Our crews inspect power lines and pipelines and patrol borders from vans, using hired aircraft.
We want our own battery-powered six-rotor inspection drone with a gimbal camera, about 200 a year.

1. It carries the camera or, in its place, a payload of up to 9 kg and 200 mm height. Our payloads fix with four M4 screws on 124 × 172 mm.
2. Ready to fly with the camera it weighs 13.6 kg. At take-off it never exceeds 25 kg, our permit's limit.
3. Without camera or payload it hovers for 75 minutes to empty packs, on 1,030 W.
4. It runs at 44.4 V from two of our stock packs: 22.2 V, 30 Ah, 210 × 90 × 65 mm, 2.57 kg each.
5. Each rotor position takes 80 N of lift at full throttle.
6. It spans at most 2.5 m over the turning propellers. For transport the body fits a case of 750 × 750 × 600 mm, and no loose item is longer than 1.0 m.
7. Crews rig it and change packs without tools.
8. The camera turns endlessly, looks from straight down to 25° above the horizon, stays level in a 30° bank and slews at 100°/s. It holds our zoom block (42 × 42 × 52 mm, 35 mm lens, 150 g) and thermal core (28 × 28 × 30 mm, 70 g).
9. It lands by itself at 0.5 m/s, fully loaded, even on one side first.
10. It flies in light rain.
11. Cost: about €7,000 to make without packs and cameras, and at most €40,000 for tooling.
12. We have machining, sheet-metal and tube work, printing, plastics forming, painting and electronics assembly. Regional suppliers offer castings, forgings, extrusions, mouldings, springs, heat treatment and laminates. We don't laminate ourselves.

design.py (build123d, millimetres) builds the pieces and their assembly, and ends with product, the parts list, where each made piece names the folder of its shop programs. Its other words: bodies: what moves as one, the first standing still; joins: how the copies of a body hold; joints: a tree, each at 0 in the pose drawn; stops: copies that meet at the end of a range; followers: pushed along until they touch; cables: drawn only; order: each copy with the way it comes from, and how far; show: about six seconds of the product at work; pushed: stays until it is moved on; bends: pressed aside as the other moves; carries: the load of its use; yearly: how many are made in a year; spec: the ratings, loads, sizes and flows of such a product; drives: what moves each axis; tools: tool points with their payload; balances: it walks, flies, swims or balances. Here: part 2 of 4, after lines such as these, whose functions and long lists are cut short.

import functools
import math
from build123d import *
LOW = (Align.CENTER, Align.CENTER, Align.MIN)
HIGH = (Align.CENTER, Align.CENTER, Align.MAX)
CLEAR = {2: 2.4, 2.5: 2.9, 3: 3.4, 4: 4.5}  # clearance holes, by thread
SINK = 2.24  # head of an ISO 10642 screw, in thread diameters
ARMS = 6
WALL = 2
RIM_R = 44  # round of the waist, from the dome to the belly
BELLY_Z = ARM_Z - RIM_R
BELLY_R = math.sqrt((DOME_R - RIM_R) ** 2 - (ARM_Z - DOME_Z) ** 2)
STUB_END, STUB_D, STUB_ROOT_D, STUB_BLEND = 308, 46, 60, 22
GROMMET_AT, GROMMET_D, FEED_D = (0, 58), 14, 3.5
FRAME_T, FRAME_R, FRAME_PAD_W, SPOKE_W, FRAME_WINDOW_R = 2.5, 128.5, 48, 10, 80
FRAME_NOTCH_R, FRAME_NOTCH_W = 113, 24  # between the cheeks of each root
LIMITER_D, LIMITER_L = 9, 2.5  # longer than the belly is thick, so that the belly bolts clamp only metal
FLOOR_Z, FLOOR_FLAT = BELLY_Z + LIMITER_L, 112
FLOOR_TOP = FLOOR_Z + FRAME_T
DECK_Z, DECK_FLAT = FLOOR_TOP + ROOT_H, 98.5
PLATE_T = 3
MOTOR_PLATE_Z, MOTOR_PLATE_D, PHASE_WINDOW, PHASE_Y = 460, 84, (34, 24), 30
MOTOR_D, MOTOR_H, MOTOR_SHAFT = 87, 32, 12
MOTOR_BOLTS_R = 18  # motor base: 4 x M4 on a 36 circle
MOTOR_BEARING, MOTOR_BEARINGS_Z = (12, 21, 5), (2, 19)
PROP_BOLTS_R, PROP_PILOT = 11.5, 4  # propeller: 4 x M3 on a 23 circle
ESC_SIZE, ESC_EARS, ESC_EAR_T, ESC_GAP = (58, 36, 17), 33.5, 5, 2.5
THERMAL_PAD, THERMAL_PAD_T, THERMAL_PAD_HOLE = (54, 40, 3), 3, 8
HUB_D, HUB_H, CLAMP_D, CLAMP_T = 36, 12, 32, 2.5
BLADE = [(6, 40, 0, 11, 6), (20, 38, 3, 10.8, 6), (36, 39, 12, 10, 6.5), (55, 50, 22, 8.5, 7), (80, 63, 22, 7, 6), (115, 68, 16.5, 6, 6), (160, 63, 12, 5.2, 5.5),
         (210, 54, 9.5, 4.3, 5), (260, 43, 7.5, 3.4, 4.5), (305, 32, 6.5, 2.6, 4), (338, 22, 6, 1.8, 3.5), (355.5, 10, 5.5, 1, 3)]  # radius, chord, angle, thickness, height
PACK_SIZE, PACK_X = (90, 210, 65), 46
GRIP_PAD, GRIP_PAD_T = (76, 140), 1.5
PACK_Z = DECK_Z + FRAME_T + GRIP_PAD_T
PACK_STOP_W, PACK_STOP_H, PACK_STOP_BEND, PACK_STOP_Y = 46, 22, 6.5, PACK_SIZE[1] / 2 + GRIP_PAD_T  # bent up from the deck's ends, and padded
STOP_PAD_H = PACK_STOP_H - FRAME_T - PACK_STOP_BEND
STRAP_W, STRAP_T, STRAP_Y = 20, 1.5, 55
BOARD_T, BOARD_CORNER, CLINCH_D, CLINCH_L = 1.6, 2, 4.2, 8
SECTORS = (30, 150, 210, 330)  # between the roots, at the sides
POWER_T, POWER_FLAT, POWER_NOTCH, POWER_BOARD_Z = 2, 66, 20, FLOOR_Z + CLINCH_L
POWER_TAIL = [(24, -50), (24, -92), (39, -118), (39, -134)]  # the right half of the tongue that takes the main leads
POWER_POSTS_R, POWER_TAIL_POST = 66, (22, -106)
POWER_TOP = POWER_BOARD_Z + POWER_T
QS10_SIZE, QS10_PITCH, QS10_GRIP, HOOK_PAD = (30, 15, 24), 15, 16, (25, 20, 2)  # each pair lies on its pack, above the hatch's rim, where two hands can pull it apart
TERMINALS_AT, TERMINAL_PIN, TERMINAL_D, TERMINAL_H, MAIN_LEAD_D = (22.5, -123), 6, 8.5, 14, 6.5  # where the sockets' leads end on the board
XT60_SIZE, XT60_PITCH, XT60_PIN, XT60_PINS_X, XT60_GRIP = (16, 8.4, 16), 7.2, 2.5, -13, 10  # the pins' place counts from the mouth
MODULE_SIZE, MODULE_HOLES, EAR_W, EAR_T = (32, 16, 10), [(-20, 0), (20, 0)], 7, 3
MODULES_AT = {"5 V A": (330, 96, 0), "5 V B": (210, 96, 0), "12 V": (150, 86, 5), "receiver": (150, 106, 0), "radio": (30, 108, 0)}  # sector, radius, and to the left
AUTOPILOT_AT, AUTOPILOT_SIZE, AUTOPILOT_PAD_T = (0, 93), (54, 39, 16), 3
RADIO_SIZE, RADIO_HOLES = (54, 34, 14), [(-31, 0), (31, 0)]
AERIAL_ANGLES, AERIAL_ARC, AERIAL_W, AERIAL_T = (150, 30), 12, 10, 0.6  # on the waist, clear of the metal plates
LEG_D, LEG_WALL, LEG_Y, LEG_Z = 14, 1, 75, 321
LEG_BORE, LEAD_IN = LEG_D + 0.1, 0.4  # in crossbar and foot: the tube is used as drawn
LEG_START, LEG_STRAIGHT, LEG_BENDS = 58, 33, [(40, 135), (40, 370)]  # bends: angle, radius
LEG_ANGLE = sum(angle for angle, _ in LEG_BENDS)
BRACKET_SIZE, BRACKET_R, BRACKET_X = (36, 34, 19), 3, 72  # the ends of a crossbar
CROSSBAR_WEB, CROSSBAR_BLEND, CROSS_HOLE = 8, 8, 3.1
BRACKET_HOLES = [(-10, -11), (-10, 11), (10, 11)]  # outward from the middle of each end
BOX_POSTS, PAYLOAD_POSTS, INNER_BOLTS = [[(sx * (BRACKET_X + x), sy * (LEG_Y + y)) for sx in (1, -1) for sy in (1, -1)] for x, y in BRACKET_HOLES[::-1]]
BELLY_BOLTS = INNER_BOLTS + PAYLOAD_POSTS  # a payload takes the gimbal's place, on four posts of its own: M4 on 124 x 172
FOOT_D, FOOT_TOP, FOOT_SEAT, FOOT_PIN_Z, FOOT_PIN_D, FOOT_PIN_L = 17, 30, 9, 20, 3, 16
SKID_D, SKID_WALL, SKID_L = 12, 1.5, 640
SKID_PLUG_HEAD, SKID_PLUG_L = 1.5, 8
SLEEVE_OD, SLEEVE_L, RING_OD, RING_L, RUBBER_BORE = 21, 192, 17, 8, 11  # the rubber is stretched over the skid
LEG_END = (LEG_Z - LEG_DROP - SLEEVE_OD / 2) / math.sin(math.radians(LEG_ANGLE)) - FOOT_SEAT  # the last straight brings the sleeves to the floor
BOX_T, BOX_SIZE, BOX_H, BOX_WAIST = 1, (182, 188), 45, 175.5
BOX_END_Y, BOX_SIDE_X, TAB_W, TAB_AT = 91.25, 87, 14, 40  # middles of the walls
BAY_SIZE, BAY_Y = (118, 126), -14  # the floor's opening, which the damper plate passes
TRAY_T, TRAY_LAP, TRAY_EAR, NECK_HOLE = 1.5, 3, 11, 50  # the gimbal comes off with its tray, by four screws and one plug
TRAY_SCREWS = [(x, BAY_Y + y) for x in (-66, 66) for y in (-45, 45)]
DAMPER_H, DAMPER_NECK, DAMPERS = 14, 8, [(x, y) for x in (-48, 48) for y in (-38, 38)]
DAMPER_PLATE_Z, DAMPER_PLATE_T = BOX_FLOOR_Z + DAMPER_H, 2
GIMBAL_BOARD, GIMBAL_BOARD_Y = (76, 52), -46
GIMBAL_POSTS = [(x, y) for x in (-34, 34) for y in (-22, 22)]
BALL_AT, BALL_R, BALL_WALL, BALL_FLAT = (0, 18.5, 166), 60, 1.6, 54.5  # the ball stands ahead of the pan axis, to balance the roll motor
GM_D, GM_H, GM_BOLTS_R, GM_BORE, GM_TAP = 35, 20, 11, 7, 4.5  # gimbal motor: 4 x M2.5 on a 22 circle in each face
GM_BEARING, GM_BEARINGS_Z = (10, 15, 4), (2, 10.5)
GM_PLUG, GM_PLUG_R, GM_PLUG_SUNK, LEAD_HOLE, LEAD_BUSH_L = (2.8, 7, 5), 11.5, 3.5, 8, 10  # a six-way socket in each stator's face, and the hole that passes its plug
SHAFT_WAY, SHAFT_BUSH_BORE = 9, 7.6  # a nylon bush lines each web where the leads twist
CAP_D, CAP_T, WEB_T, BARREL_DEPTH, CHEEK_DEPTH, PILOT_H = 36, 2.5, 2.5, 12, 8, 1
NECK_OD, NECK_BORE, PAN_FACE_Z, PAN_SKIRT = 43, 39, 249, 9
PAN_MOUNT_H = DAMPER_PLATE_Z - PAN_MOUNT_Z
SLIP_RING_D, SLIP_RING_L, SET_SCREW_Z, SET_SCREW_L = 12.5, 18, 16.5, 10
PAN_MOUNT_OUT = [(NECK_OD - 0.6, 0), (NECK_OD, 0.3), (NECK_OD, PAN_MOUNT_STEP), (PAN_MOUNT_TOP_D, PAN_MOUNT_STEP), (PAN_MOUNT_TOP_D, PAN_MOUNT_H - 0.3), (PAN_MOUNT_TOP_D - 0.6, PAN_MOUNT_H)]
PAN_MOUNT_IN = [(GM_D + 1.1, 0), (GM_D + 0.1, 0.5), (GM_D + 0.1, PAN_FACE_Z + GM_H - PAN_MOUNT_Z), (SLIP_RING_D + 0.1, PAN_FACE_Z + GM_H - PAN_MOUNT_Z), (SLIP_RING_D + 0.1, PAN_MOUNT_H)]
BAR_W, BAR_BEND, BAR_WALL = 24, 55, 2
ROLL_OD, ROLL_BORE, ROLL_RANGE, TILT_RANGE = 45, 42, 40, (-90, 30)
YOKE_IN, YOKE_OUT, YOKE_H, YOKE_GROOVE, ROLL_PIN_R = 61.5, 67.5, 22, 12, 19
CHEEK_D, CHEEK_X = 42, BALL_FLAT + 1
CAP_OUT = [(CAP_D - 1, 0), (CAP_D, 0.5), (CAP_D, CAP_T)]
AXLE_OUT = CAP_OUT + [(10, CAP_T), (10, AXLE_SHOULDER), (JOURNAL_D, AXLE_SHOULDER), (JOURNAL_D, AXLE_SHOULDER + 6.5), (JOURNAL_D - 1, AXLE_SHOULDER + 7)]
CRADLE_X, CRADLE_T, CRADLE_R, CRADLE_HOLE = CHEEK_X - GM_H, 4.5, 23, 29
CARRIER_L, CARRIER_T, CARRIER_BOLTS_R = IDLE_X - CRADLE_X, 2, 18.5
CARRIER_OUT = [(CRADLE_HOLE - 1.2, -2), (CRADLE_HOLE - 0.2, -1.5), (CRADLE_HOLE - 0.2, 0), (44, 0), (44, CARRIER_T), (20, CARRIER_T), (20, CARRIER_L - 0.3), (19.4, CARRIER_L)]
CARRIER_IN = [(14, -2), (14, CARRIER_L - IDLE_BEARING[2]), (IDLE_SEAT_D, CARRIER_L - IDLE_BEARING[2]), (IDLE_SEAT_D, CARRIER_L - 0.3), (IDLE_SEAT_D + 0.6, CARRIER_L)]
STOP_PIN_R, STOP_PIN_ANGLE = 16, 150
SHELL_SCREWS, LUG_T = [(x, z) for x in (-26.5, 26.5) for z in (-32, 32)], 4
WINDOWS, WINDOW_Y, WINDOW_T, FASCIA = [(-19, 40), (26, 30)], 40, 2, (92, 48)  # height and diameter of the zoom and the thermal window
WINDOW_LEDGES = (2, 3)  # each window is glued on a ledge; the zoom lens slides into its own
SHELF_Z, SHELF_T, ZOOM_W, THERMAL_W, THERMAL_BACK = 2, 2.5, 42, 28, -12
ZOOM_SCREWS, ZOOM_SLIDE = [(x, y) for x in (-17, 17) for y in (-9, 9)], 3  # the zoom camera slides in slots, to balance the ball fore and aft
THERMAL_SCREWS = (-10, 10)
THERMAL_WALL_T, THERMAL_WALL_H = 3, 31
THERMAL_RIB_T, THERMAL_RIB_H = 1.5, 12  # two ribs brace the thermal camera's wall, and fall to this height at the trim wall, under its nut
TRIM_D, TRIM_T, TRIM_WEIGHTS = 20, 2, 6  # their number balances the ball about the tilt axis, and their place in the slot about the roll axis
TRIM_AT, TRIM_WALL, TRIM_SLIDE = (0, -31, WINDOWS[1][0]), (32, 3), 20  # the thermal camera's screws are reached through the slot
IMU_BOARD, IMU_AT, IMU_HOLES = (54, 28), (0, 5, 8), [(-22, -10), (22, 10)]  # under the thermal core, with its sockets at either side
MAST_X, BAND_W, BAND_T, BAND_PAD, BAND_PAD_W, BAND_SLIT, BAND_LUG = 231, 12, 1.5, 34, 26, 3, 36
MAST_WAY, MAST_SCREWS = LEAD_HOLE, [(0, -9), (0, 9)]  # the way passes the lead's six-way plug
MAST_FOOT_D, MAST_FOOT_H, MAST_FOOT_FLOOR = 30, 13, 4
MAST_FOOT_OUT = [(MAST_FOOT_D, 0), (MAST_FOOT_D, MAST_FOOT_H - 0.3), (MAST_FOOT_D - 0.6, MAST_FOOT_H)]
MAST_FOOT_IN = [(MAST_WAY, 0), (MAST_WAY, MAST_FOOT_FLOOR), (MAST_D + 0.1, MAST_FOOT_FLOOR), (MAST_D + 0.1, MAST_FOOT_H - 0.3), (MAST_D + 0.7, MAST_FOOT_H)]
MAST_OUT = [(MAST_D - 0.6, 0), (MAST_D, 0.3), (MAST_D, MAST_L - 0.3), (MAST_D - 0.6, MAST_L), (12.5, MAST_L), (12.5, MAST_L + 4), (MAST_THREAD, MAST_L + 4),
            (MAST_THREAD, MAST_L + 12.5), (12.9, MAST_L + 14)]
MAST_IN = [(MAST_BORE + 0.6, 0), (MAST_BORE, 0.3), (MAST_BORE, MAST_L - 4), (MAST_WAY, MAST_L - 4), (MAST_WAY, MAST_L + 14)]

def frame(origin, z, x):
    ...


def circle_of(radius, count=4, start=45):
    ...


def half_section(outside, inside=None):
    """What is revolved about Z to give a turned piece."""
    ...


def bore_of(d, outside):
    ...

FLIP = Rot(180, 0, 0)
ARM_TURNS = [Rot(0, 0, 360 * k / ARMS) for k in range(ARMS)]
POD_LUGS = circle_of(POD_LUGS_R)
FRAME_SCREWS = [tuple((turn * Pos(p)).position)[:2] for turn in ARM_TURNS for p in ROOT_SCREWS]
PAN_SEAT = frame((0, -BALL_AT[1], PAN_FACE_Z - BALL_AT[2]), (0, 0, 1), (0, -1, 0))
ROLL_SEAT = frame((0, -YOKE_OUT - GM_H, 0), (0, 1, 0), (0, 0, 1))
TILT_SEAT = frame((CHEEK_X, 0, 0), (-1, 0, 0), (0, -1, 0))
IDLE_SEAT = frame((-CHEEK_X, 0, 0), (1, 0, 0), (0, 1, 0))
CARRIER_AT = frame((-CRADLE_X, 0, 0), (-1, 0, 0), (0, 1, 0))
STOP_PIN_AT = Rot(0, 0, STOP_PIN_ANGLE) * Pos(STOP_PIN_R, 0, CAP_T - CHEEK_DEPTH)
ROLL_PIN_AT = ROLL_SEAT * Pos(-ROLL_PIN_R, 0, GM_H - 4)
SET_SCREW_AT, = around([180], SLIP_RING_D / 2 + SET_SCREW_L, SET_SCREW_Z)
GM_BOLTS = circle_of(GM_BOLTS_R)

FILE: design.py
def frame_outline(flat):
    """A hexagon with a forked pad for each root, and windows that leave a ring and six spokes."""
    with BuildSketch() as outline:
        RegularPolygon(flat, ARMS, major_radius=False)
        RegularPolygon(FRAME_R, ARMS, major_radius=False, rotation=30, mode=Mode.INTERSECT)
        with PolarLocations(0, ARMS // 2):
            RectangleRounded(2 * FRAME_R, FRAME_PAD_W, 4)
        with PolarLocations(FRAME_R, ARMS):
            RectangleRounded(2 * (FRAME_R - FRAME_NOTCH_R), FRAME_NOTCH_W, 6, mode=Mode.SUBTRACT)
        with BuildSketch(mode=Mode.SUBTRACT) as windows:
            RegularPolygon(FRAME_WINDOW_R, ARMS, major_radius=False)
            with PolarLocations(0, ARMS // 2):
                Rectangle(2 * FRAME_R, SPOKE_W, mode=Mode.SUBTRACT)
            fillet(windows.vertices(), 5)
    return outline.sketch


MODULES = {name: Rot(0, 0, sector) * Pos(radius, left, FLOOR_TOP) * Rot(0, 0, -90) for name, (sector, radius, left) in MODULES_AT.items()}  # y points outward
MODULE_SCREWS = [tuple((at * Pos(p)).position)[:2] for name, at in MODULES.items() for p in (RADIO_HOLES if name == "radio" else MODULE_HOLES)]
POWER_POSTS = [tuple((Rot(0, 0, angle) * Pos(POWER_POSTS_R, 0)).position)[:2] for angle in SECTORS] + [(side * POWER_TAIL_POST[0], POWER_TAIL_POST[1]) for side in (1, -1)]


def make_floor_plate():
    """The frame's lower chord. It backs the two crossbars and carries the avionics."""
    with BuildPart() as plate:
        with BuildSketch():
            add(frame_outline(FLOOR_FLAT))
            for angle in SECTORS:
                with Locations(Rot(0, 0, angle)), Locations((FRAME_WINDOW_R, 0)):
                    SlotCenterToCenter(2 * (FRAME_WINDOW_R - POWER_POSTS_R), 11)
            with Locations(*BELLY_BOLTS):
                Circle(CLEAR[4] / 2, mode=Mode.SUBTRACT)
            with Locations(*POWER_POSTS):
                Circle(CLINCH_D / 2, mode=Mode.SUBTRACT)
            with Locations(*MODULE_SCREWS):
                Circle(1.25, mode=Mode.SUBTRACT)
        extrude(amount=FRAME_T)
        with Locations(*[Pos(p) * FLIP for p in FRAME_SCREWS]):
            CounterSinkHole(CLEAR[3] / 2, 1.5 * SINK, counter_sink_angle=90)
    return plate.part


def disc(outside, bore, thick):
    with BuildPart() as ring:
        Cylinder(outside / 2, thick, align=LOW)
        Hole(bore / 2)
    return ring.part


def make_limiter():
    return disc(LIMITER_D, CLEAR[4], LIMITER_L)


STRAP_X = PACK_X + PACK_SIZE[0] / 2
PACK_STOP_FROM = PACK_STOP_Y - PACK_STOP_BEND


def deck_outline(stops=PACK_STOP_FROM):
    with BuildSketch() as outline:
        add(frame_outline(DECK_FLAT))
        with GridLocations(2 * STRAP_X - 16, 2 * STRAP_Y, 2, 2):
            RectangleRounded(22, STRAP_W + 14, 2)
        with GridLocations(2 * STRAP_X + 6, 2 * STRAP_Y, 2, 2):
            SlotOverall(STRAP_W + 6, 6, rotation=90, mode=Mode.SUBTRACT)
        with PolarLocations(DECK_FLAT, 2, 90):
            Rectangle(stops - DECK_FLAT, PACK_STOP_W, align=(Align.MIN, Align.CENTER))
    return outline.sketch


def make_deck():
    """The frame's upper chord. It carries the packs, between two stops."""
    with BuildPart() as deck:
        extrude(deck_outline(), amount=FRAME_T)
        with BuildSketch(Plane.YZ) as stop:
            with Locations((PACK_STOP_FROM, FRAME_T + PACK_STOP_BEND)):
                Circle(PACK_STOP_BEND + FRAME_T)
                Circle(PACK_STOP_BEND, mode=Mode.SUBTRACT)
                Rectangle(PACK_STOP_H, PACK_STOP_H, align=(Align.MIN, Align.MAX), mode=Mode.INTERSECT)
            with Locations((PACK_STOP_Y, PACK_STOP_H)):
                Rectangle(FRAME_T, STOP_PAD_H, align=(Align.MIN, Align.MAX))
            mirror(about=Plane.YZ)
        extrude(amount=PACK_STOP_W / 2, both=True)
        with Locations((0, 0, FRAME_T)), Locations(*FRAME_SCREWS):
            CounterSinkHole(CLEAR[3] / 2, 1.5 * SINK, counter_sink_angle=90)
    return deck.part


# ---------------------------------------------------------------- rotor drive
def keyed_shell(wide, thick, less=0):
    """The outline of a power plug, bevelled at one end so that it enters one way only."""
    with BuildSketch() as shell:
        Rectangle(wide - less, thick - less)
        chamfer(shell.vertices().group_by(Axis.X)[0], 2)
    return shell.sketch


def power_socket(size):
    """Its mouth is z = 0, and looks toward +z."""
    wide, thick, deep = size
    with BuildPart() as socket:
        extrude(keyed_shell(wide, thick), amount=-deep)
        extrude(keyed_shell(wide, thick, 2), amount=-deep / 2, mode=Mode.SUBTRACT)
    return socket.part


def power_plug(size, grip):
    wide, thick, deep = size
    with BuildPart() as plug:
        extrude(keyed_shell(wide, thick), amount=grip)
        extrude(keyed_shell(wide, thick, 1.96), amount=0.5 - deep / 2)
    return plug.part


ESC_SOCKET = frame((2, 0, -ESC_GAP - ESC_SIZE[2] - XT60_SIZE[1] / 2), (-1, 0, 0), (0, 1, 0))


def make_motor_plate():
    with BuildPart() as plate:
        with BuildSketch():
            Circle(MOTOR_PLATE_D / 2)
            Circle(MOTOR_SHAFT / 2 + 2, mode=Mode.SUBTRACT)
            with GridLocations(0, 2 * PHASE_Y + 10, 1, 2):
                RectangleRounded(*PHASE_WINDOW, 6, mode=Mode.SUBTRACT)
            with Locations(*POD_LUGS):
                Circle(CLINCH_D / 2, mode=Mode.SUBTRACT)
            with Locations(*circle_of(MOTOR_BOLTS_R)):
                Circle(CLEAR[4] / 2, mode=Mode.SUBTRACT)
            with GridLocations(2 * ESC_EARS, 0, 2, 1):
                Circle(1.5, mode=Mode.SUBTRACT)
        extrude(amount=PLATE_T)
    return plate.part


def make_thermal_pad():
    with BuildPart() as pad:
        with BuildSketch():
            RectangleRounded(*THERMAL_PAD)
            with Locations(*circle_of(MOTOR_BOLTS_R)):
                Circle(THERMAL_PAD_HOLE / 2, mode=Mode.SUBTRACT)
        extrude(amount=THERMAL_PAD_T)
    return pad.part


def make_speed_controller():
    """Hangs by its ears from z = 0."""
    with BuildPart() as controller:
        with Locations((0, 0, -ESC_GAP)):
            Box(*ESC_SIZE, align=HIGH)
        fillet(controller.edges().filter_by(Axis.Z), 3)
        with Locations((0, 0, -ESC_GAP - ESC_SIZE[2])), GridLocations(0, 4, 1, 7):
            Box(ESC_SIZE[0], 2, 3, align=LOW, mode=Mode.SUBTRACT)
        add(ESC_SOCKET * power_socket(XT60_SIZE))
        with BuildSketch():
            with GridLocations(2 * ESC_EARS - 2, 0, 2, 1):
                SlotOverall(10, 8)
            with GridLocations(2 * ESC_EARS, 0, 2, 1):
                Circle(CLEAR[3] / 2, mode=Mode.SUBTRACT)
        extrude(amount=-ESC_EAR_T)
    return controller.part


def make_motor_base():
    (_, seat, wide), (low, high) = MOTOR_BEARING, MOTOR_BEARINGS_Z
    with BuildPart() as base:
        revolve(half_section([(50, 0), (50, 5), (28, 5), (28, high + wide)],
                             [(seat, 0), (seat, low + wide), (18, low + wide), (18, high), (seat, high), (seat, high + wide)]), Axis.Z)
        with PolarLocations(25, 4):
            Cylinder(8, 10, mode=Mode.SUBTRACT)
        with Locations(*circle_of(MOTOR_BOLTS_R)):
            Cylinder(2, 5, align=LOW, mode=Mode.SUBTRACT)
    return base.part


def make_motor_windings():
    with BuildPart() as stator:
        revolve(half_section([(54, 6.5), (78, 6.5), (78, 9.5), (81, 9.5), (81, 19.5), (78, 19.5), (78, 22.5), (54, 22.5)],
                             [(54, 12), (28, 12), (28, 17), (54, 17)]), Axis.Z)
        with BuildSketch():
            with PolarLocations(36, 36):
                Rectangle(12, 1.2)
            with PolarLocations(20.5, 6):
                Circle(5)
        extrude(amount=MOTOR_H, mode=Mode.SUBTRACT)
    return stator.part


def make_motor_bell():
    with BuildPart() as bell:
        revolve(half_section([(MOTOR_D, 6), (MOTOR_D, 25.5), (MOTOR_D - 2, 26.5), (HUB_D, 30), (HUB_D - 2, MOTOR_H), (0, MOTOR_H)],
                             [(81.6, 6), (81.6, 24), (HUB_D, 27), (HUB_D - 4, 24.5), (0, 24.5)]), Axis.Z)
        with BuildSketch(Plane.XY.offset(20)) as windows:
            Circle(39)
            Circle(21, mode=Mode.SUBTRACT)
            with PolarLocations(30, 6):
                Rectangle(30, 6, mode=Mode.SUBTRACT)
            fillet(windows.vertices(), 3)
        extrude(amount=MOTOR_H, mode=Mode.SUBTRACT)
        revolve(half_section([(14, 0.8), (14, 1.9), (MOTOR_SHAFT - 0.04, 1.9), (MOTOR_SHAFT - 0.04, 24.1), (14, 24.1), (14, MOTOR_H),
                              (PROP_PILOT, MOTOR_H), (PROP_PILOT, MOTOR_H + 4)]), Axis.Z)
        with Locations((0, 0, MOTOR_H)), Locations(*circle_of(PROP_BOLTS_R)):
            Cylinder(1.5, 6.5, align=HIGH, mode=Mode.SUBTRACT)
    return bell.part


def blade_section(radius, chord, angle, thick, height):
    """A section of the blade along +x, with its leading edge toward +y; at the hub it is an ellipse."""
    foil, points = min(radius / 55, 1), []
    for k in range(17):
        c, s = -math.cos(k * math.pi / 8), math.sin(k * math.pi / 8)
        point = Vector(0, chord * (c / 2 - 0.08 * foil), thick / 2 * s * (1 + 0.55 * foil * c) + 0.03 * foil * chord * s * s)
        points.append(point.rotate(Axis.X, angle) + Vector(radius, 0, height))
    return Wire([Edge.make_spline(points[:16], periodic=True, parameters=list(range(17)))])


@functools.cache
def make_propeller_ccw():
    blade = Solid.make_loft([blade_section(*row) for row in BLADE])
    with BuildPart() as propeller:
        Cylinder(HUB_D / 2 + 4, HUB_H, align=LOW, rotation=(0, 0, 90))
        with PolarLocations(0, 2):
            add(blade)
        with Locations((0, 0, HUB_H)):
            Hole(PROP_PILOT / 2 + 0.03)
            with Locations(*circle_of(PROP_BOLTS_R)):
                Hole(1.6)
    return propeller.part


def make_propeller_cw():
    with BuildPart() as propeller:
        add(mirror(make_propeller_ccw(), Plane.XZ, mode=Mode.PRIVATE))
    return propeller.part


def make_clamp_plate():
    with BuildPart() as plate:
        with BuildSketch():
            Circle(CLAMP_D / 2)
            Circle(PROP_PILOT, mode=Mode.SUBTRACT)
            with Locations(*circle_of(PROP_BOLTS_R)):
                Circle(CLEAR[3] / 2, mode=Mode.SUBTRACT)
        extrude(amount=CLAMP_T)
    return plate.part


# ---------------------------------------------------------------- inside the hull
def make_grip_pad():
    with BuildPart() as pad:
        with BuildSketch():
            RectangleRounded(*GRIP_PAD, 12)
        extrude(amount=GRIP_PAD_T)
    return pad.part


def make_stop_pad():
    with BuildPart() as pad:
        with BuildSketch():
            RectangleRounded(PACK_STOP_W, STOP_PAD_H, 2)
        extrude(amount=GRIP_PAD_T)
    return pad.part


def make_battery():
    with BuildPart() as pack:
        Box(*PACK_SIZE, align=LOW)
        fillet(pack.edges(), 5)
    return pack.part


def make_strap():
    """Round both packs and under the deck, whose underside is z = 0."""
    high = FRAME_T + GRIP_PAD_T + PACK_SIZE[2]
    with BuildPart() as strap:
        with BuildSketch(Plane.XZ) as loop:
            with Locations((0, high / 2)):
                Rectangle(2 * STRAP_X + 2 * STRAP_T, high + 2 * STRAP_T)
                fillet(loop.vertices().group_by(Axis.Y)[-1], 5 + STRAP_T)
        extrude(amount=STRAP_W / 2, both=True)
        with BuildSketch(Plane.XZ) as room:
            Rectangle(2 * STRAP_X, high, align=(Align.CENTER, Align.MIN))
            fillet(room.vertices().group_by(Axis.Y)[-1], 5)
        extrude(amount=STRAP_W, both=True, mode=Mode.SUBTRACT)
        with Locations((PACK_X / 2, 0, high + STRAP_T)):
            Box(14, STRAP_W + 6, 3, align=LOW)
    return strap.part


QS10_PINS = [(QS10_PITCH / 2, 0), (-QS10_PITCH / 2, 0)]  # plus and minus
XT60_PINS = [(XT60_PINS_X, XT60_PITCH / 2), (XT60_PINS_X, -XT60_PITCH / 2)]
TERMINAL_PAIRS = [(side * TERMINALS_AT[0], TERMINALS_AT[1]) for side in (1, -1)]
TERMINALS = [(x + pin, y) for x, y in TERMINAL_PAIRS for pin, _ in QS10_PINS]
PACK_TOP = PACK_Z + PACK_SIZE[2]
QS10_MOUTHS = [frame((side * PACK_X, 0, PACK_TOP + HOOK_PAD[2] + QS10_SIZE[1] / 2), (0, 1, 0), (1, 0, 0)) for side in (1, -1)]
OUTLETS = [turn * Pos(POWER_FLAT, 0, POWER_TOP) for turn in ARM_TURNS]
OUTLET_MOUTH = frame((0, 0, XT60_SIZE[1] / 2), (1, 0, 0), (0, 1, 0))


def power_board_outline():
    with BuildSketch() as outline:
        RegularPolygon(POWER_FLAT, ARMS, major_radius=False, rotation=30)
        Polygon(*POWER_TAIL[::-1], *[(-x, y) for x, y in POWER_TAIL], align=None)
        with Locations((0, GROMMET_AT[1] + POWER_NOTCH / 2)):
            Rectangle(POWER_NOTCH, 2 * POWER_NOTCH, mode=Mode.SUBTRACT)
        fillet(outline.vertices(), BOARD_CORNER)
    return outline.sketch


def make_power_board():
    with BuildPart() as board:
        with BuildSketch():
            add(power_board_outline())
            with Locations(*POWER_POSTS):
                Circle(1.6, mode=Mode.SUBTRACT)
            with Locations(*TERMINALS):
                Circle(TERMINAL_PIN / 2 + 0.1, mode=Mode.SUBTRACT)
            with PolarLocations(POWER_FLAT, ARMS), Locations(*XT60_PINS):
                Circle(XT60_PIN / 2 + 0.1, mode=Mode.SUBTRACT)
        extrude(amount=POWER_T)
    return board.part


def make_lead_terminal():
    """Crimped on the lead's core and its insulation, so that no flexing reaches the solder."""
    tip = -POWER_T - 1.5
    with BuildPart() as terminal:
        revolve(half_section([(TERMINAL_PIN, tip), (TERMINAL_PIN, 0), (TERMINAL_D, 0), (TERMINAL_D, TERMINAL_H)],
                             [(0, tip), (0, 2), (MAIN_LEAD_D + 0.1, 2), (MAIN_LEAD_D + 0.1, TERMINAL_H)]), Axis.Z)
    return terminal.part


def make_hook_pad():
    with BuildPart() as pad:
        Box(*HOOK_PAD, align=LOW)
    return pad.part


def make_battery_socket():
    return power_socket(QS10_SIZE)


def make_battery_plug():
    return power_plug(QS10_SIZE, QS10_GRIP)


def make_outlet():
    """It lies on the board, with its mouth toward +x."""
    with BuildPart() as socket:
        add(OUTLET_MOUTH * power_socket(XT60_SIZE))
        with Locations(*XT60_PINS):
            Cylinder(XT60_PIN / 2, POWER_T + 1.5, align=HIGH)
    return socket.part


def make_lead_plug():
    return power_plug(XT60_SIZE, XT60_GRIP)


def cased_unit(size, holes=()):
    """A small potted or cased unit, with an ear for each of its screws."""
    with BuildPart() as unit:
        Box(*size, align=LOW)
        fillet(unit.edges().filter_by(Axis.Z), 2)
        chamfer(unit.edges().group_by(Axis.Z)[-1], 0.8)
        if holes:
            with BuildSketch():
                SlotCenterPoint((0, 0), holes[1], EAR_W)
                with Locations(*holes):
                    Circle(CLEAR[2.5] / 2, mode=Mode.SUBTRACT)
            extrude(amount=EAR_T)
    return unit.part


def make_module():
    return cased_unit(MODULE_SIZE, MODULE_HOLES)


def make_radio():
    return cased_unit(RADIO_SIZE, RADIO_HOLES)


def make_autopilot():
    return cased_unit(AUTOPILOT_SIZE)


def make_autopilot_pad():
    with BuildPart() as pad:
        with BuildSketch():
            RectangleRounded(AUTOPILOT_SIZE[0] - 4, AUTOPILOT_SIZE[1] - 4, 3)
        extrude(amount=AUTOPILOT_PAD_T)
    return pad.part


def make_aerial():
    """A flexible printed dipole, as it lies stuck in the hull's waist."""
    with BuildPart() as aerial:
        with BuildSketch(Plane.XZ.rotated((0, 0, -AERIAL_ARC / 2))):
            with Locations((BELLY_R, 0)):
                Circle(RIM_R - WALL)
                Circle(RIM_R - WALL - AERIAL_T, mode=Mode.SUBTRACT)
                Rectangle(RIM_R, AERIAL_W, align=(Align.MIN, Align.CENTER), mode=Mode.INTERSECT)
        revolve(axis=Axis.Z, revolution_arc=AERIAL_ARC)
    return aerial.part


def make_grommet(panel):
    """It is slit to go round the gimbal's lead, which it grips."""
    with BuildPart() as grommet:
        rows = [(17, -2), (18, -1), (18, 0), (GROMMET_D, 0), (GROMMET_D, panel), (16, panel), (16, panel + 0.6), (13, panel + 2)]
        revolve(half_section(rows, [(FEED_D, -2), (FEED_D, -1.2), (10, -1.2), (10, panel + 2)]), Axis.Z)
    return grommet.part


# ---------------------------------------------------------------- landing gear
def leg_spine():
    with BuildLine() as spine:
        run = Line((LEG_START, LEG_Z), (LEG_START + LEG_STRAIGHT, LEG_Z))
        for angle, radius in LEG_BENDS:
            run = JernArc(run @ 1, run % 1, radius, -angle)
        PolarLine(run @ 1, LEG_END, -LEG_ANGLE)
    return Plane.XZ * spine.wire()


LEG_UP = Vector(-math.cos(math.radians(LEG_ANGLE)), 0, math.sin(math.radians(LEG_ANGLE)))
SKID_AT = leg_spine().vertices().sort_by(Axis.Z)[0].center() - LEG_UP * FOOT_SEAT
FOOT_AT = frame(SKID_AT, LEG_UP, (0, 1, 0))
LEG_PLACES = [Rot(0, 0, turn) * Pos(0, y, 0) for turn in (0, 180) for y in (LEG_Y, -LEG_Y)]
SKIDS = [Rot(0, 0, turn) * frame(SKID_AT, (0, way, 0), (1, 0, 0)) for turn, way in ((0, 1), (180, -1))]  # z points to the nose


def make_leg():
    with BuildPart() as leg:
        with BuildSketch(Plane((LEG_START, 0, LEG_Z), z_dir=(1, 0, 0))):
            Circle(LEG_D / 2)
            Circle(LEG_D / 2 - LEG_WALL, mode=Mode.SUBTRACT)
        sweep(path=leg_spine())
        with Locations((BRACKET_X, 0, LEG_Z)):
            Cylinder(CROSS_HOLE / 2, 2 * LEG_D, rotation=(90, 0, 0), mode=Mode.SUBTRACT)
        with Locations(FOOT_AT * Pos(0, 0, FOOT_PIN_Z)):
            Cylinder(FOOT_PIN_D / 2, 2 * LEG_D, rotation=(0, 90, 0), mode=Mode.SUBTRACT)
    return leg.part


CROSSBAR_END = BRACKET_X + BRACKET_SIZE[0] / 2
CROSSBAR_HOLES = [(side * (BRACKET_X + x), y) for side in (-1, 1) for x, y in BRACKET_HOLES]
LEG_MOUTHS = [frame((side * CROSSBAR_END, 0, LEG_Z - BELLY_Z), (side, 0, 0), (0, 0, 1)) for side in (-1, 1)]
LEG_DEPTH = CROSSBAR_END - LEG_START + 1
DRILL_POINT = 0.3 * LEG_BORE


def crossbar_outline():
    with BuildSketch() as outline:
        with GridLocations(2 * BRACKET_X, 0, 2, 1):
            RectangleRounded(*BRACKET_SIZE[:2], BRACKET_R)
        Rectangle(2 * BRACKET_X, CROSSBAR_WEB)
        fillet(outline.vertices().filter_by(lambda v: abs(v.Y) < CROSSBAR_WEB), CROSSBAR_BLEND)
    return outline.sketch


def make_crossbar():
    """Takes the landing moment from one leg to the other, so that the belly bears none. Its top face, z = 0, lies on the belly."""
    bore = revolve(half_section([(0, -LEG_DEPTH - DRILL_POINT), (LEG_BORE, -LEG_DEPTH), (LEG_BORE, -LEAD_IN), (LEG_BORE + 2 * LEAD_IN, 0)], [(0, 0)]), Axis.Z)
    with BuildPart() as bar:
        extrude(crossbar_outline(), amount=-BRACKET_SIZE[2])
        with Locations(*CROSSBAR_HOLES):
            Hole(2)
        with Locations(*LEG_MOUTHS):
            add(bore, mode=Mode.SUBTRACT)
        with Locations((-BRACKET_X, 0, LEG_Z - BELLY_Z), (BRACKET_X, 0, LEG_Z - BELLY_Z)):
            Cylinder(CROSS_HOLE / 2, BRACKET_SIZE[1], rotation=(90, 0, 0), mode=Mode.SUBTRACT)
    return bar.part


def make_foot():
    with BuildPart() as foot:
        Cylinder(FOOT_D / 2, FOOT_TOP, align=LOW)
        chamfer(foot.edges().group_by(Axis.Z)[-1], 0.4)
        Sphere(FOOT_D / 2)
        with Locations((0, 0, FOOT_TOP)):
            CounterSinkHole(LEG_BORE / 2, LEG_BORE / 2 + LEAD_IN, FOOT_TOP - FOOT_SEAT, counter_sink_angle=90)
        Cylinder(SKID_D / 2 + 0.05, 2 * FOOT_D, rotation=(0, 90, 0), mode=Mode.SUBTRACT)
        with Locations((0, 0, FOOT_PIN_Z)):
            Cylinder(FOOT_PIN_D / 2, 2 * FOOT_D, rotation=(0, 90, 0), mode=Mode.SUBTRACT)
    return foot.part


def tube(outside, bore, length):
    with BuildPart() as piece:
        Cylinder(outside / 2, length)
        Hole(bore / 2)
    return piece.part


def make_skid():
    return tube(SKID_D, SKID_D - 2 * SKID_WALL, SKID_L)


def make_skid_plug():
    """Its head stands on z = 0, the tube's end."""
    shank = SKID_D - 2 * SKID_WALL + 0.04
    with BuildPart() as plug:
        revolve(half_section([(shank - 1, -SKID_PLUG_L), (shank, 1 - SKID_PLUG_L), (shank, 0), (SKID_D, 0), (SKID_D, 0.5), (SKID_D - 4, SKID_PLUG_HEAD)]), Axis.Z)
    return plug.part


def make_sleeve():
    return tube(SLEEVE_OD, RUBBER_BORE, SLEEVE_L)


def make_skid_ring():
    return tube(RING_OD, RUBBER_BORE, RING_L)

# ---------------------------------------------------------------- payload box
def box_plate_outline():
    with BuildSketch() as outline:
        RectangleRounded(*BOX_SIZE, 4)
        with GridLocations(2 * TAB_AT, 2 * BOX_END_Y, 2, 2):
            Rectangle(TAB_W + 0.2, BOX_T + 0.2, mode=Mode.SUBTRACT)
        with GridLocations(2 * BOX_SIDE_X, 2 * TAB_AT, 2, 2):
            Rectangle(BOX_T + 0.2, TAB_W + 0.2, mode=Mode.SUBTRACT)
        with Locations(*BOX_POSTS, *PAYLOAD_POSTS):
            Circle(CLEAR[4] / 2, mode=Mode.SUBTRACT)
    return outline.sketch


def make_box_top():
    """A closed roof, which sheds what drains from the belly."""
    with BuildPart() as top:
        extrude(box_plate_outline(), amount=BOX_T)
        with Locations((*GROMMET_AT, BOX_T)):
            Hole(GROMMET_D / 2)
    return top.part


def make_box_floor():
    """It stays on when the gimbal comes off, and braces the payload posts against the walls."""
    with BuildPart() as floor:
        with BuildSketch():
            add(box_plate_outline())
            with Locations((0, BAY_Y)):
                RectangleRounded(*BAY_SIZE, 10, mode=Mode.SUBTRACT)
            with Locations(*TRAY_SCREWS):
                Circle(CLINCH_D / 2, mode=Mode.SUBTRACT)
        extrude(amount=BOX_T)
    return floor.part


def make_gimbal_tray():
    with BuildPart() as tray:
        with BuildSketch():
            with Locations((0, BAY_Y)):
                RectangleRounded(BAY_SIZE[0] + 2 * TRAY_LAP, BAY_SIZE[1] + 2 * TRAY_LAP, 10 + TRAY_LAP)
            for x, y in TRAY_SCREWS[2:]:
                SlotCenterPoint((0, y), (x, y), TRAY_EAR)
            Circle(NECK_HOLE / 2, mode=Mode.SUBTRACT)
            with Locations(*DAMPERS):
                Circle(DAMPER_NECK / 2, mode=Mode.SUBTRACT)
            with Locations(*TRAY_SCREWS):
                Circle(CLEAR[3] / 2, mode=Mode.SUBTRACT)
        extrude(amount=TRAY_T)
    return tray.part


def make_box_end():
    with BuildPart() as wall:
        with BuildSketch():
            with BuildLine():
                x, y = BOX_SIZE[0] / 2 - 0.5, BOX_H / 2
                Line((-x, y), (x, y))
                ThreePointArc((x, y), (BOX_WAIST / 2, 0), (x, -y))
                Line((x, -y), (-x, -y))
                ThreePointArc((-x, -y), (-BOX_WAIST / 2, 0), (-x, y))
            make_face()
            with GridLocations(2 * TAB_AT, 0, 2, 1):
                Rectangle(TAB_W, BOX_H + 2 * BOX_T - 0.2)
        extrude(amount=BOX_T)
    return wall.part


def make_box_side():
    with BuildPart() as wall:
        with BuildSketch():
            Rectangle(2 * BOX_END_Y - BOX_T - 0.2, BOX_H)
            with GridLocations(2 * TAB_AT, 0, 2, 1):
                Rectangle(TAB_W, BOX_H + 2 * BOX_T - 0.2)
        extrude(amount=BOX_T)
    return wall.part


def make_damper():
    top = DAMPER_H + DAMPER_PLATE_T
    rows = [(10, -TRAY_T - 1.5), (11.5, -TRAY_T), (DAMPER_NECK, -TRAY_T), (DAMPER_NECK, 0), (12, 0), (12, 1.5), (15, 4), (16, DAMPER_H / 2), (15, DAMPER_H - 4),
            (12, DAMPER_H - 1.5), (12, DAMPER_H), (DAMPER_NECK, DAMPER_H), (DAMPER_NECK, top), (11.5, top), (10, top + 1.5)]
    with BuildPart() as damper:
        revolve(half_section(rows, [(5, rows[0][1]), (5, 2), (12, DAMPER_H / 2), (5, DAMPER_H - 2), (5, rows[-1][1])]), Axis.Z)
    return damper.part


GIMBAL_POSTS_AT = [(x, y + GIMBAL_BOARD_Y) for x, y in GIMBAL_POSTS]


def make_damper_plate():
    with BuildPart() as plate:
        with BuildSketch():
            with Locations((0, BAY_Y)):
                RectangleRounded(BAY_SIZE[0] - 4, BAY_SIZE[1] - 4, 9)
            with Locations((0, GIMBAL_BOARD_Y), (0, 32)):
                RectangleRounded(54, 18, 6, mode=Mode.SUBTRACT)
            with GridLocations(76, 0, 2, 1):
                RectangleRounded(22, 34, 6, mode=Mode.SUBTRACT)
            Circle(SLIP_RING_D / 2 + 0.25, mode=Mode.SUBTRACT)
            SlotCenterPoint((GM_PLUG_R / 2, 0), (GM_PLUG_R, 0), LEAD_HOLE + 0.5, mode=Mode.SUBTRACT)
            with Locations(*GM_BOLTS):
                Circle(CLEAR[2.5] / 2, mode=Mode.SUBTRACT)
            with Locations(*DAMPERS):
                Circle(DAMPER_NECK / 2, mode=Mode.SUBTRACT)
            with Locations(*GIMBAL_POSTS_AT):
                Circle(CLINCH_D / 2, mode=Mode.SUBTRACT)
        extrude(amount=DAMPER_PLATE_T)
    return plate.part


def bare_board(size, holes, d):
    with BuildPart() as board:
        with BuildSketch():
            RectangleRounded(*size, BOARD_CORNER)
            with Locations(*holes):
                Circle(d / 2, mode=Mode.SUBTRACT)
        extrude(amount=BOARD_T)
    return board.part


def make_gimbal_board():
    return bare_board(GIMBAL_BOARD, GIMBAL_POSTS, 3.2)


def make_inertial_board():
    return bare_board(IMU_BOARD, IMU_HOLES, 2.5)


# ---------------------------------------------------------------- gimbal
def motor_plug_outline(less=0):
    with BuildSketch() as outline:
        Rectangle(GM_PLUG[0] - less, GM_PLUG[1] - less)
        chamfer(outline.vertices().group_by(Axis.X)[-1], 0.8)
    return outline.sketch


def make_motor_plug():
    with BuildPart() as plug:
        extrude(motor_plug_outline(), amount=-GM_PLUG[2])
    return plug.part


def make_lead_bush():
    """Slit, to go round a lead that has its plug on."""
    with BuildPart() as bush:
        add(make_spacer(LEAD_HOLE - 0.1, 5.5, LEAD_BUSH_L))
        Box(LEAD_HOLE, 1.5, LEAD_BUSH_L, align=(Align.MIN, Align.CENTER, Align.MIN), mode=Mode.SUBTRACT)
    return bush.part


def make_gimbal_stator():
    (_, seat, wide), (low, high) = GM_BEARING, GM_BEARINGS_Z
    with BuildPart() as stator:
        revolve(half_section([(GM_D - 0.6, 0), (GM_D, 0.3), (GM_D, 6.5), (18, 6.5), (18, 7.5), (28, 7.5), (28, high + wide)],
                             [(seat, 0), (seat, low + wide), (13, low + wide), (13, high), (seat, high), (seat, high + wide)]), Axis.Z)
        with Locations((0, 0, 7.5)), PolarLocations(12.5, 12):
            Box(5, 1, 8, align=LOW, mode=Mode.SUBTRACT)
        with Locations(*GM_BOLTS):
            Cylinder(1.25, GM_TAP + 0.5, align=LOW, mode=Mode.SUBTRACT)
        extrude(Pos(GM_PLUG_R, 0) * motor_plug_outline(0.04), amount=GM_PLUG_SUNK, mode=Mode.SUBTRACT)
    return stator.part


def make_gimbal_rotor():
    shaft = GM_BEARING[0] - 0.04
    with BuildPart() as rotor:
        revolve(half_section([(11.5, 1), (11.5, 1.9), (shaft, 1.9), (shaft, 14.6), (11.5, 14.6), (11.5, 15), (28.6, 15), (28.6, 7), (GM_D - 1, 7), (GM_D - 1, GM_H - 0.5), (GM_D - 2, GM_H)],
                             [(GM_BORE, 1), (GM_BORE, GM_H)]), Axis.Z)
        with Locations((0, 0, GM_H)), Locations(*GM_BOLTS):
            Cylinder(1.25, GM_TAP, align=HIGH, mode=Mode.SUBTRACT)
    return rotor.part


def make_slip_ring_case():
    """Stands on the pan motor's stator face."""
    with BuildPart() as case:
        revolve(half_section([(SLIP_RING_D, 0), (SLIP_RING_D, SLIP_RING_L)], [(GM_BORE, 0), (GM_BORE, SLIP_RING_L - 2), (0, SLIP_RING_L - 2), (0, SLIP_RING_L)]), Axis.Z)
    return case.part


def make_slip_ring_rotor():
    with BuildPart() as rotor:
        revolve(half_section([(GM_BORE - 0.06, -7), (GM_BORE - 0.06, SLIP_RING_L - 2.1)]), Axis.Z)
    return rotor.part


def make_pan_mount():
    with BuildPart() as mount:
        revolve(half_section(PAN_MOUNT_OUT, PAN_MOUNT_IN), Axis.Z)
        with Locations((0, 0, PAN_MOUNT_H)):
            with Locations(*GM_BOLTS):
                Hole(CLEAR[2.5] / 2)
            with Locations((GM_PLUG_R, 0)):
                Hole(LEAD_HOLE / 2)
        with Locations(SET_SCREW_AT):
            Cylinder(1.5, 2 * SET_SCREW_L + 2, mode=Mode.SUBTRACT)
    return mount.part


def cap_room(depth):
    """The seat of a barrel's cap, which runs out behind; the motor stands on z = 0."""
    return [(CAP_D + 0.5, -depth - 4), (CAP_D + 0.5, CAP_T - depth)]


def motor_room(bore, skirt, depth):
    """What is cored from a barrel for a motor: the cap's seat, the cable room round four bosses, the web's two holes, and the motor's own room."""
    with BuildPart() as room:
        revolve(half_section([*cap_room(depth), (CAP_D - 2, CAP_T - depth), (CAP_D - 2, -WEB_T), (SHAFT_WAY, -WEB_T), (SHAFT_WAY, PILOT_H), (bore, PILOT_H), (bore, skirt + 4)]), Axis.Z)
        with Locations((0, 0, CAP_T - depth)), Locations(*GM_BOLTS):
            Cylinder(3, depth - CAP_T, align=LOW, mode=Mode.SUBTRACT)
        with Locations((GM_PLUG_R, 0, PILOT_H)):
            Cylinder(LEAD_HOLE / 2, WEB_T + PILOT_H, align=HIGH)
    return room.part


def barrel(outside, skirt, depth):
    with BuildPart() as drum:
        with Locations((0, 0, -depth)):
            Cylinder(outside / 2, depth + skirt, align=LOW)
        fillet(drum.edges().group_by(Axis.Z)[0], 1.5)
    return drum.part


PAN_ARM_SEATS = [(PAN_SEAT, GM_D - 0.9), (ROLL_SEAT, GM_D + 0.1)]  # milled pilots for the pan motor's rotor and the roll motor's stator


def pan_bar(wide, thick, corner):
    """From inside the pan drum, behind the ball, into the roll motor's barrel."""
    top, back = PAN_SEAT.position.Z - BARREL_DEPTH / 2, ROLL_SEAT.position.Y - BARREL_DEPTH / 2
    start, inset = PAN_SEAT.position.Y - 13, 13
    with BuildLine(Plane.YZ) as spine:
        FilletPolyline((start, top), (back, top), (back, inset), radius=BAR_BEND)
    with BuildPart() as bar:
        with BuildSketch(Plane((0, start, top), x_dir=(1, 0, 0), z_dir=(0, -1, 0))):
            RectangleRounded(wide, thick, corner)
        sweep(path=spine.line)
    return bar.part


def pan_arm_skin():
    with BuildPart() as skin:
        add(PAN_SEAT * barrel(NECK_OD, PAN_SKIRT, BARREL_DEPTH))
        add(ROLL_SEAT * barrel(ROLL_OD, GM_H - 0.5, BARREL_DEPTH))
        add(pan_bar(BAR_W, BARREL_DEPTH - 0.2, 3))
    return skin.part


def pan_arm_core():
    with BuildPart() as core:
        add(pan_bar(BAR_W - 2 * BAR_WALL, BARREL_DEPTH - CAP_T - WEB_T, 1.5))
        add(PAN_SEAT * motor_room(NECK_BORE, PAN_SKIRT, BARREL_DEPTH))
        add(ROLL_SEAT * motor_room(ROLL_BORE, GM_H, BARREL_DEPTH))
        with Locations(ROLL_SEAT * Pos(0, 0, GM_H - 0.5)), Locations(*[Rot(0, 0, 180 + side * (ROLL_RANGE + 13)) * Pos(20, 0, 0) for side in (-1, 1)]):
            Box(4, 3, 6, align=HIGH, mode=Mode.SUBTRACT)  # roll stops
    return core.part


def make_pan_arm():
    """The pan drum, the hollow bar behind the ball, and the roll motor's barrel."""
    with BuildPart() as arm:
        add(pan_arm_skin())
        add(pan_arm_core(), mode=Mode.SUBTRACT)
        for seat, pilot in PAN_ARM_SEATS:
            with Locations(seat):
                Cylinder(pilot / 2, PILOT_H, align=LOW, mode=Mode.SUBTRACT)
                with Locations(*GM_BOLTS):
                    Cylinder(CLEAR[2.5] / 2, BARREL_DEPTH, align=HIGH, mode=Mode.SUBTRACT)
    return arm.part


YOKE_HUB = ROLL_SEAT * Pos(0, 0, GM_H + YOKE_OUT - YOKE_IN)  # its front face


def yoke_skin(stock=0):
    """Stock lies on the three faces that are milled."""
    with BuildPart() as skin:
        with BuildSketch(Plane.XZ):
            with Locations(((YOKE_IN + YOKE_OUT) / 2, 0)):
                RectangleRounded(YOKE_OUT - YOKE_IN, YOKE_H, 2)
        revolve(axis=Axis.Z, revolution_arc=-180)
        with Locations(YOKE_HUB):
            Cylinder(ROLL_OD / 2, YOKE_OUT - YOKE_IN + stock, align=HIGH)
        Box(2 * (CHEEK_X + CHEEK_DEPTH) - 0.4, 3 * YOKE_OUT, 3 * YOKE_OUT, mode=Mode.INTERSECT)
        for seat in (TILT_SEAT, IDLE_SEAT):
            add(seat * barrel(CHEEK_D, stock, CHEEK_DEPTH))
    return skin.part


def yoke_core():
    with BuildPart() as core:
        with BuildSketch():  # cable way on the ball's side, from the hub to the tilt motor; it lightens the other limb
            Circle(YOKE_OUT - 2)
            Circle(YOKE_IN - 4, mode=Mode.SUBTRACT)
            with Locations((0, -14)):
                Rectangle(2 * (CHEEK_X + CHEEK_DEPTH - CAP_T + 0.4), YOKE_OUT, align=(Align.CENTER, Align.MAX), mode=Mode.INTERSECT)
            with Locations((CHEEK_X, 0), (-CHEEK_X, 0)):
                Rectangle(2 * WEB_T, CHEEK_D, mode=Mode.SUBTRACT)
            with Locations((-CHEEK_X, 0)):
                Rectangle(CHEEK_D, CHEEK_D + 2, mode=Mode.SUBTRACT)
        extrude(amount=YOKE_GROOVE / 2, both=True)
        with Locations(YOKE_HUB), Locations(*GM_BOLTS):
            Cylinder(3.5, YOKE_OUT - YOKE_IN, align=HIGH, mode=Mode.SUBTRACT)
        with Locations(YOKE_HUB):
            Cylinder(GM_BOLTS_R + 4, 3, align=LOW)
        add(TILT_SEAT * motor_room(SHAFT_WAY, 0, CHEEK_DEPTH))
        add(IDLE_SEAT * revolve(half_section(cap_room(CHEEK_DEPTH)), Axis.Z, mode=Mode.PRIVATE))
    return core.part


def make_yoke():
    with BuildPart() as yoke:
        add(yoke_skin())
        add(yoke_core(), mode=Mode.SUBTRACT)
        with Locations(YOKE_HUB):
            Hole(SHAFT_WAY / 2, 7)
            with Locations(*GM_BOLTS):
                CounterSinkHole(CLEAR[2.5] / 2, 1.25 * SINK, 7, counter_sink_angle=90)
        with Locations(ROLL_PIN_AT):
            Cylinder(1.55, 12, align=LOW, mode=Mode.SUBTRACT)
        for seat, d in ((TILT_SEAT, CLEAR[2.5]), (IDLE_SEAT, 2.5)):
            with Locations(seat), Locations(*GM_BOLTS):
                Cylinder(d / 2, CHEEK_DEPTH, align=HIGH, mode=Mode.SUBTRACT)
        with Locations(IDLE_SEAT):
            Cylinder(5.05, CHEEK_DEPTH, align=HIGH, mode=Mode.SUBTRACT)
            with Locations(STOP_PIN_AT):
                Cylinder(1.05, CHEEK_DEPTH, align=LOW, mode=Mode.SUBTRACT)
    return yoke.part


def capped(rows):
    """A turned cap whose show face is z = 0, sunk for the four screws of a gimbal motor."""
    with BuildPart() as cap:
        revolve(half_section(rows), Axis.Z)
        with Locations(*[Pos(p) * FLIP for p in GM_BOLTS]):
            CounterSinkHole(CLEAR[2.5] / 2, 1.25 * SINK, counter_sink_angle=90)
    return cap.part


def make_motor_cap():
    return capped(CAP_OUT)


def make_tilt_axle():
    return capped(AXLE_OUT)


def make_bearing_carrier():
    """Of brass, to weigh against the tilt motor in the other cheek."""
    with BuildPart() as carrier:
        revolve(half_section(CARRIER_OUT, CARRIER_IN), Axis.Z)
        with Locations(*circle_of(CARRIER_BOLTS_R)):
            Cylinder(CLEAR[2] / 2, 3 * CARRIER_T, mode=Mode.SUBTRACT)
    return carrier.part


def make_cradle():
    inner = CRADLE_X - CRADLE_T
    with BuildPart() as cradle:
        with BuildSketch(Plane.YZ.offset(inner), Plane.YZ.offset(-CRADLE_X)):
            Circle(CRADLE_R)
            RectangleRounded(12, 73, 3)
        extrude(amount=CRADLE_T)
        with Locations((0, -7, SHELF_Z)):
            Box(2 * inner, 56, SHELF_T, align=LOW)
        with Locations((0, THERMAL_BACK, SHELF_Z)):
            Box(THERMAL_W, THERMAL_WALL_T, THERMAL_WALL_H, align=(Align.CENTER, Align.MAX, Align.MIN))
        with Locations((0, TRIM_AT[1], SHELF_Z)):
            Box(*TRIM_WALL, TRIM_AT[2] + 6 - SHELF_Z, align=(Align.CENTER, Align.MIN, Align.MIN))
        with BuildSketch(Plane.YZ.offset(THERMAL_W / 2 - THERMAL_RIB_T), Plane.YZ.offset(-THERMAL_W / 2)):
            back, front = TRIM_AT[1] + TRIM_WALL[1], THERMAL_BACK - THERMAL_WALL_T
            Polygon((back, SHELF_Z), (front, SHELF_Z), (front, SHELF_Z + THERMAL_WALL_H), (back, SHELF_Z + THERMAL_RIB_H), align=None)
        extrude(amount=THERMAL_RIB_T)
        with BuildSketch(Plane.XZ.offset(-TRIM_AT[1])):
            with Locations((0, TRIM_AT[2])):
                SlotCenterToCenter(TRIM_SLIDE, CLEAR[4])
        extrude(amount=-TRIM_WALL[1], mode=Mode.SUBTRACT)
        for x, z in SHELL_SCREWS:
            with Locations((x + math.copysign(1, x), 0, z)):
                Box(10, LUG_T, 9)
            with Locations((x, 0, z)):
                Cylinder(1.6, LUG_T, rotation=(90, 0, 0), mode=Mode.SUBTRACT)
        with Locations(*[(IMU_AT[0] + x, IMU_AT[1] + y, IMU_AT[2]) for x, y in IMU_HOLES]):
            Cylinder(2.6, IMU_AT[2] - SHELF_Z, align=HIGH)
            Cylinder(0.85, IMU_AT[2] - SHELF_Z, align=HIGH, mode=Mode.SUBTRACT)
        with BuildSketch(Plane.XY.offset(SHELF_Z)):
            with Locations(*ZOOM_SCREWS):
                SlotCenterToCenter(ZOOM_SLIDE, CLEAR[2], rotation=90)
        extrude(amount=SHELF_T, mode=Mode.SUBTRACT)
        with Locations(*[(x, THERMAL_BACK, WINDOWS[1][0]) for x in THERMAL_SCREWS]):
            Cylinder(CLEAR[2] / 2, 6, rotation=(90, 0, 0), mode=Mode.SUBTRACT)
        with Locations(TILT_SEAT * Pos(0, 0, GM_H)):
            Cylinder(5, CRADLE_T + 11, align=LOW, mode=Mode.SUBTRACT)
            with Locations(*GM_BOLTS):
                Cylinder(CLEAR[2.5] / 2, CRADLE_T, align=LOW, mode=Mode.SUBTRACT)
        with Locations(CARRIER_AT):
            Cylinder(CRADLE_HOLE / 2, CRADLE_T, align=HIGH, mode=Mode.SUBTRACT)
            with Locations(*circle_of(CARRIER_BOLTS_R)):
                Cylinder(0.85, CRADLE_T, align=HIGH, mode=Mode.SUBTRACT)
    return cradle.part


def make_trim_weight():
    return disc(TRIM_D, CLEAR[4], TRIM_T)


@functools.cache
def ball_skin(wall=0):
    with BuildPart() as ball:
        Sphere(BALL_R - wall, rotation=(0, 90, 0))
        Box(2 * (BALL_FLAT - wall), 3 * BALL_R, 3 * BALL_R, mode=Mode.INTERSECT)
    return ball.part


def half_ball(keep):
    with BuildPart() as shell:
        add(ball_skin())
        add(ball_skin(BALL_WALL), mode=Mode.SUBTRACT)
        with Locations(TILT_SEAT):
            Cylinder(GM_D / 2 + 0.75, 12, mode=Mode.SUBTRACT)
        with Locations(IDLE_SEAT):
            Cylinder(10.3, 12, mode=Mode.SUBTRACT)
        split(bisect_by=Plane.ZX, keep=keep)
    return shell.part


def make_front_shell():
    with BuildPart() as bosses:
        with BuildSketch(Plane.XZ.offset(-LUG_T / 2)):
            with Locations(*SHELL_SCREWS):
                Circle(3.5)
        extrude(amount=-BALL_R)
        with BuildSketch(Plane.XZ.offset(1.5 - WINDOW_Y)):
            for z, d in WINDOWS:
                with Locations((0, z)):
                    Circle(d / 2 + BALL_WALL)
        extrude(amount=-BALL_R)
        add(ball_skin(BALL_WALL / 2), mode=Mode.INTERSECT)
    with BuildPart() as lip:
        inside = 2 * (BALL_R - BALL_WALL)
        rows = [(inside - 0.8, -3), (inside - 0.6, 0), (inside + 1, 0), (inside + 1, 2)]
        revolve(half_section(rows, bore_of(inside - 3.2, rows)), Axis.Z)
        Box(1.5 * BALL_R, 3 * BALL_R, BALL_R, mode=Mode.INTERSECT)
    with BuildPart() as fascia:
        with BuildSketch(Plane.XZ):
            with Locations((0, 1)):
                SlotOverall(*FASCIA, rotation=90)
        extrude(amount=-BALL_R - 1)
        add(ball_skin(0.6), mode=Mode.SUBTRACT)
    with BuildPart() as shell:
        add(half_ball(Keep.TOP))
        add(bosses.part)
        add(lip.part, rotation=(-90, 0, 0))
        add(fascia.part, mode=Mode.SUBTRACT)
        for (z, d), ledge in zip(WINDOWS, WINDOW_LEDGES):
            with Locations(frame((0, WINDOW_Y, z), (0, 1, 0), (1, 0, 0))):
                Cylinder(d / 2, BALL_R, align=LOW, mode=Mode.SUBTRACT)
                Cylinder(d / 2 - ledge, 4, mode=Mode.SUBTRACT)
        with Locations(*[(x, 0, z) for x, z in SHELL_SCREWS]):
            Cylinder(1.15, 12, rotation=(-90, 0, 0), align=LOW, mode=Mode.SUBTRACT)
    return shell.part


def make_rear_shell():
    with BuildPart() as wells:
        with BuildSketch(Plane.XZ.offset(LUG_T / 2)):
            with Locations(*SHELL_SCREWS):
                Circle(4.5)
        extrude(amount=BALL_R)
        add(ball_skin(BALL_WALL / 2), mode=Mode.INTERSECT)
    with BuildPart() as shell:
        add(half_ball(Keep.BOTTOM))
        add(wells.part)
        with Locations(*[frame((x, -LUG_T / 2 - 3, z), (0, -1, 0), (1, 0, 0)) for x, z in SHELL_SCREWS]):
            Cylinder(3.1, BALL_R, align=LOW, mode=Mode.SUBTRACT)
            Cylinder(1.6, 6, mode=Mode.SUBTRACT)
        with BuildSketch(Plane(IDLE_SEAT)):  # the tilt stop pin runs in this slot
            with BuildLine(mode=Mode.PRIVATE):
                track = CenterArc((0, 0), STOP_PIN_R, STOP_PIN_ANGLE - TILT_RANGE[1] - 2, TILT_RANGE[1] - TILT_RANGE[0] + 4)
            SlotArc(track, 2.8)
        extrude(amount=2 * BALL_WALL, mode=Mode.SUBTRACT)
    return shell.part


def make_zoom_camera():
    with BuildPart() as camera:
        with Locations((0, -4, SHELF_Z)):
            Box(ZOOM_W, 52, ZOOM_W, align=HIGH)
        fillet(camera.edges().filter_by(Axis.Y), 2)
        with Locations(frame((0, WINDOW_Y - 2, WINDOWS[0][0]), (0, 1, 0), (1, 0, 0))):
            Cylinder(17.5, 17, align=HIGH)
            Cone(9, 15, 3, align=HIGH, mode=Mode.SUBTRACT)
        with Locations(*[(x, y, SHELF_Z) for x, y in ZOOM_SCREWS]):
            Cylinder(1, 4.5, align=HIGH, mode=Mode.SUBTRACT)
    return camera.part


def make_thermal_camera():
    with BuildPart() as camera:
        with Locations(frame((0, THERMAL_BACK, WINDOWS[1][0]), (0, 1, 0), (1, 0, 0))):
            Box(THERMAL_W, THERMAL_W, 30, align=LOW)
            Cylinder(12, WINDOW_Y - 2 - THERMAL_BACK, align=LOW)
            with Locations(*[(x, 0) for x in THERMAL_SCREWS]):
                Cylinder(1, 4.5, align=LOW, mode=Mode.SUBTRACT)
            with Locations((0, 0, WINDOW_Y - 2 - THERMAL_BACK)):
                Cone(6, 10, 2, align=HIGH, mode=Mode.SUBTRACT)
    return camera.part


def make_window(d):
    with BuildPart() as window:
        Cylinder(d / 2 - 0.5, WINDOW_T, align=LOW)
    return window.part


# ---------------------------------------------------------------- satellite antenna
def band_outline():
    with BuildSketch() as band:
        Circle(STUB_ROOT_D / 2 + BAND_T)
        Rectangle(BAND_PAD_W, BAND_PAD, align=(Align.CENTER, Align.MIN))
        Rectangle(14, BAND_LUG + 4, align=(Align.CENTER, Align.MAX))
        fillet(band.vertices().filter_by(lambda v: abs(v.X) < BAND_PAD_W / 2 + 1 and abs(v.Y) < BAND_PAD - 2), 3.5)
    return band.sketch


def make_mast_clamp():
    """A slit band round the stub, with a tapped pad on top (+y) and two lugs below."""
    with BuildPart() as clamp:
        extrude(band_outline(), amount=BAND_W / 2, both=True)
        Hole(STUB_ROOT_D / 2 + 0.05)
        Box(BAND_SLIT, 2 * BAND_LUG, BAND_W, align=(Align.CENTER, Align.MAX, Align.CENTER), mode=Mode.SUBTRACT)
        for x, d in ((0, MAST_WAY), *[(y, 2.5) for _, y in MAST_SCREWS]):
            with Locations((x, 0, 0)):
                Cylinder(d / 2, BAND_PAD, rotation=(-90, 0, 0), align=LOW, mode=Mode.SUBTRACT)
        with Locations((0, -BAND_LUG, 0)):
            Cylinder(CLEAR[3] / 2, 8, rotation=(0, 90, 0), align=LOW, mode=Mode.SUBTRACT)
            Cylinder(1.5, 8, rotation=(0, -90, 0), align=LOW, mode=Mode.SUBTRACT)
    return clamp.part


def make_mast_foot():
    with BuildPart() as foot:
        revolve(half_section(MAST_FOOT_OUT, MAST_FOOT_IN), Axis.Z)
        with Locations((0, 0, MAST_FOOT_FLOOR)), Locations(*MAST_SCREWS):
            CounterSinkHole(CLEAR[2.5] / 2, 1.25 * SINK, MAST_FOOT_FLOOR, counter_sink_angle=90)
    return foot.part


def make_mast():
    with BuildPart() as mast:
        revolve(half_section(MAST_OUT, MAST_IN), Axis.Z)
    return mast.part
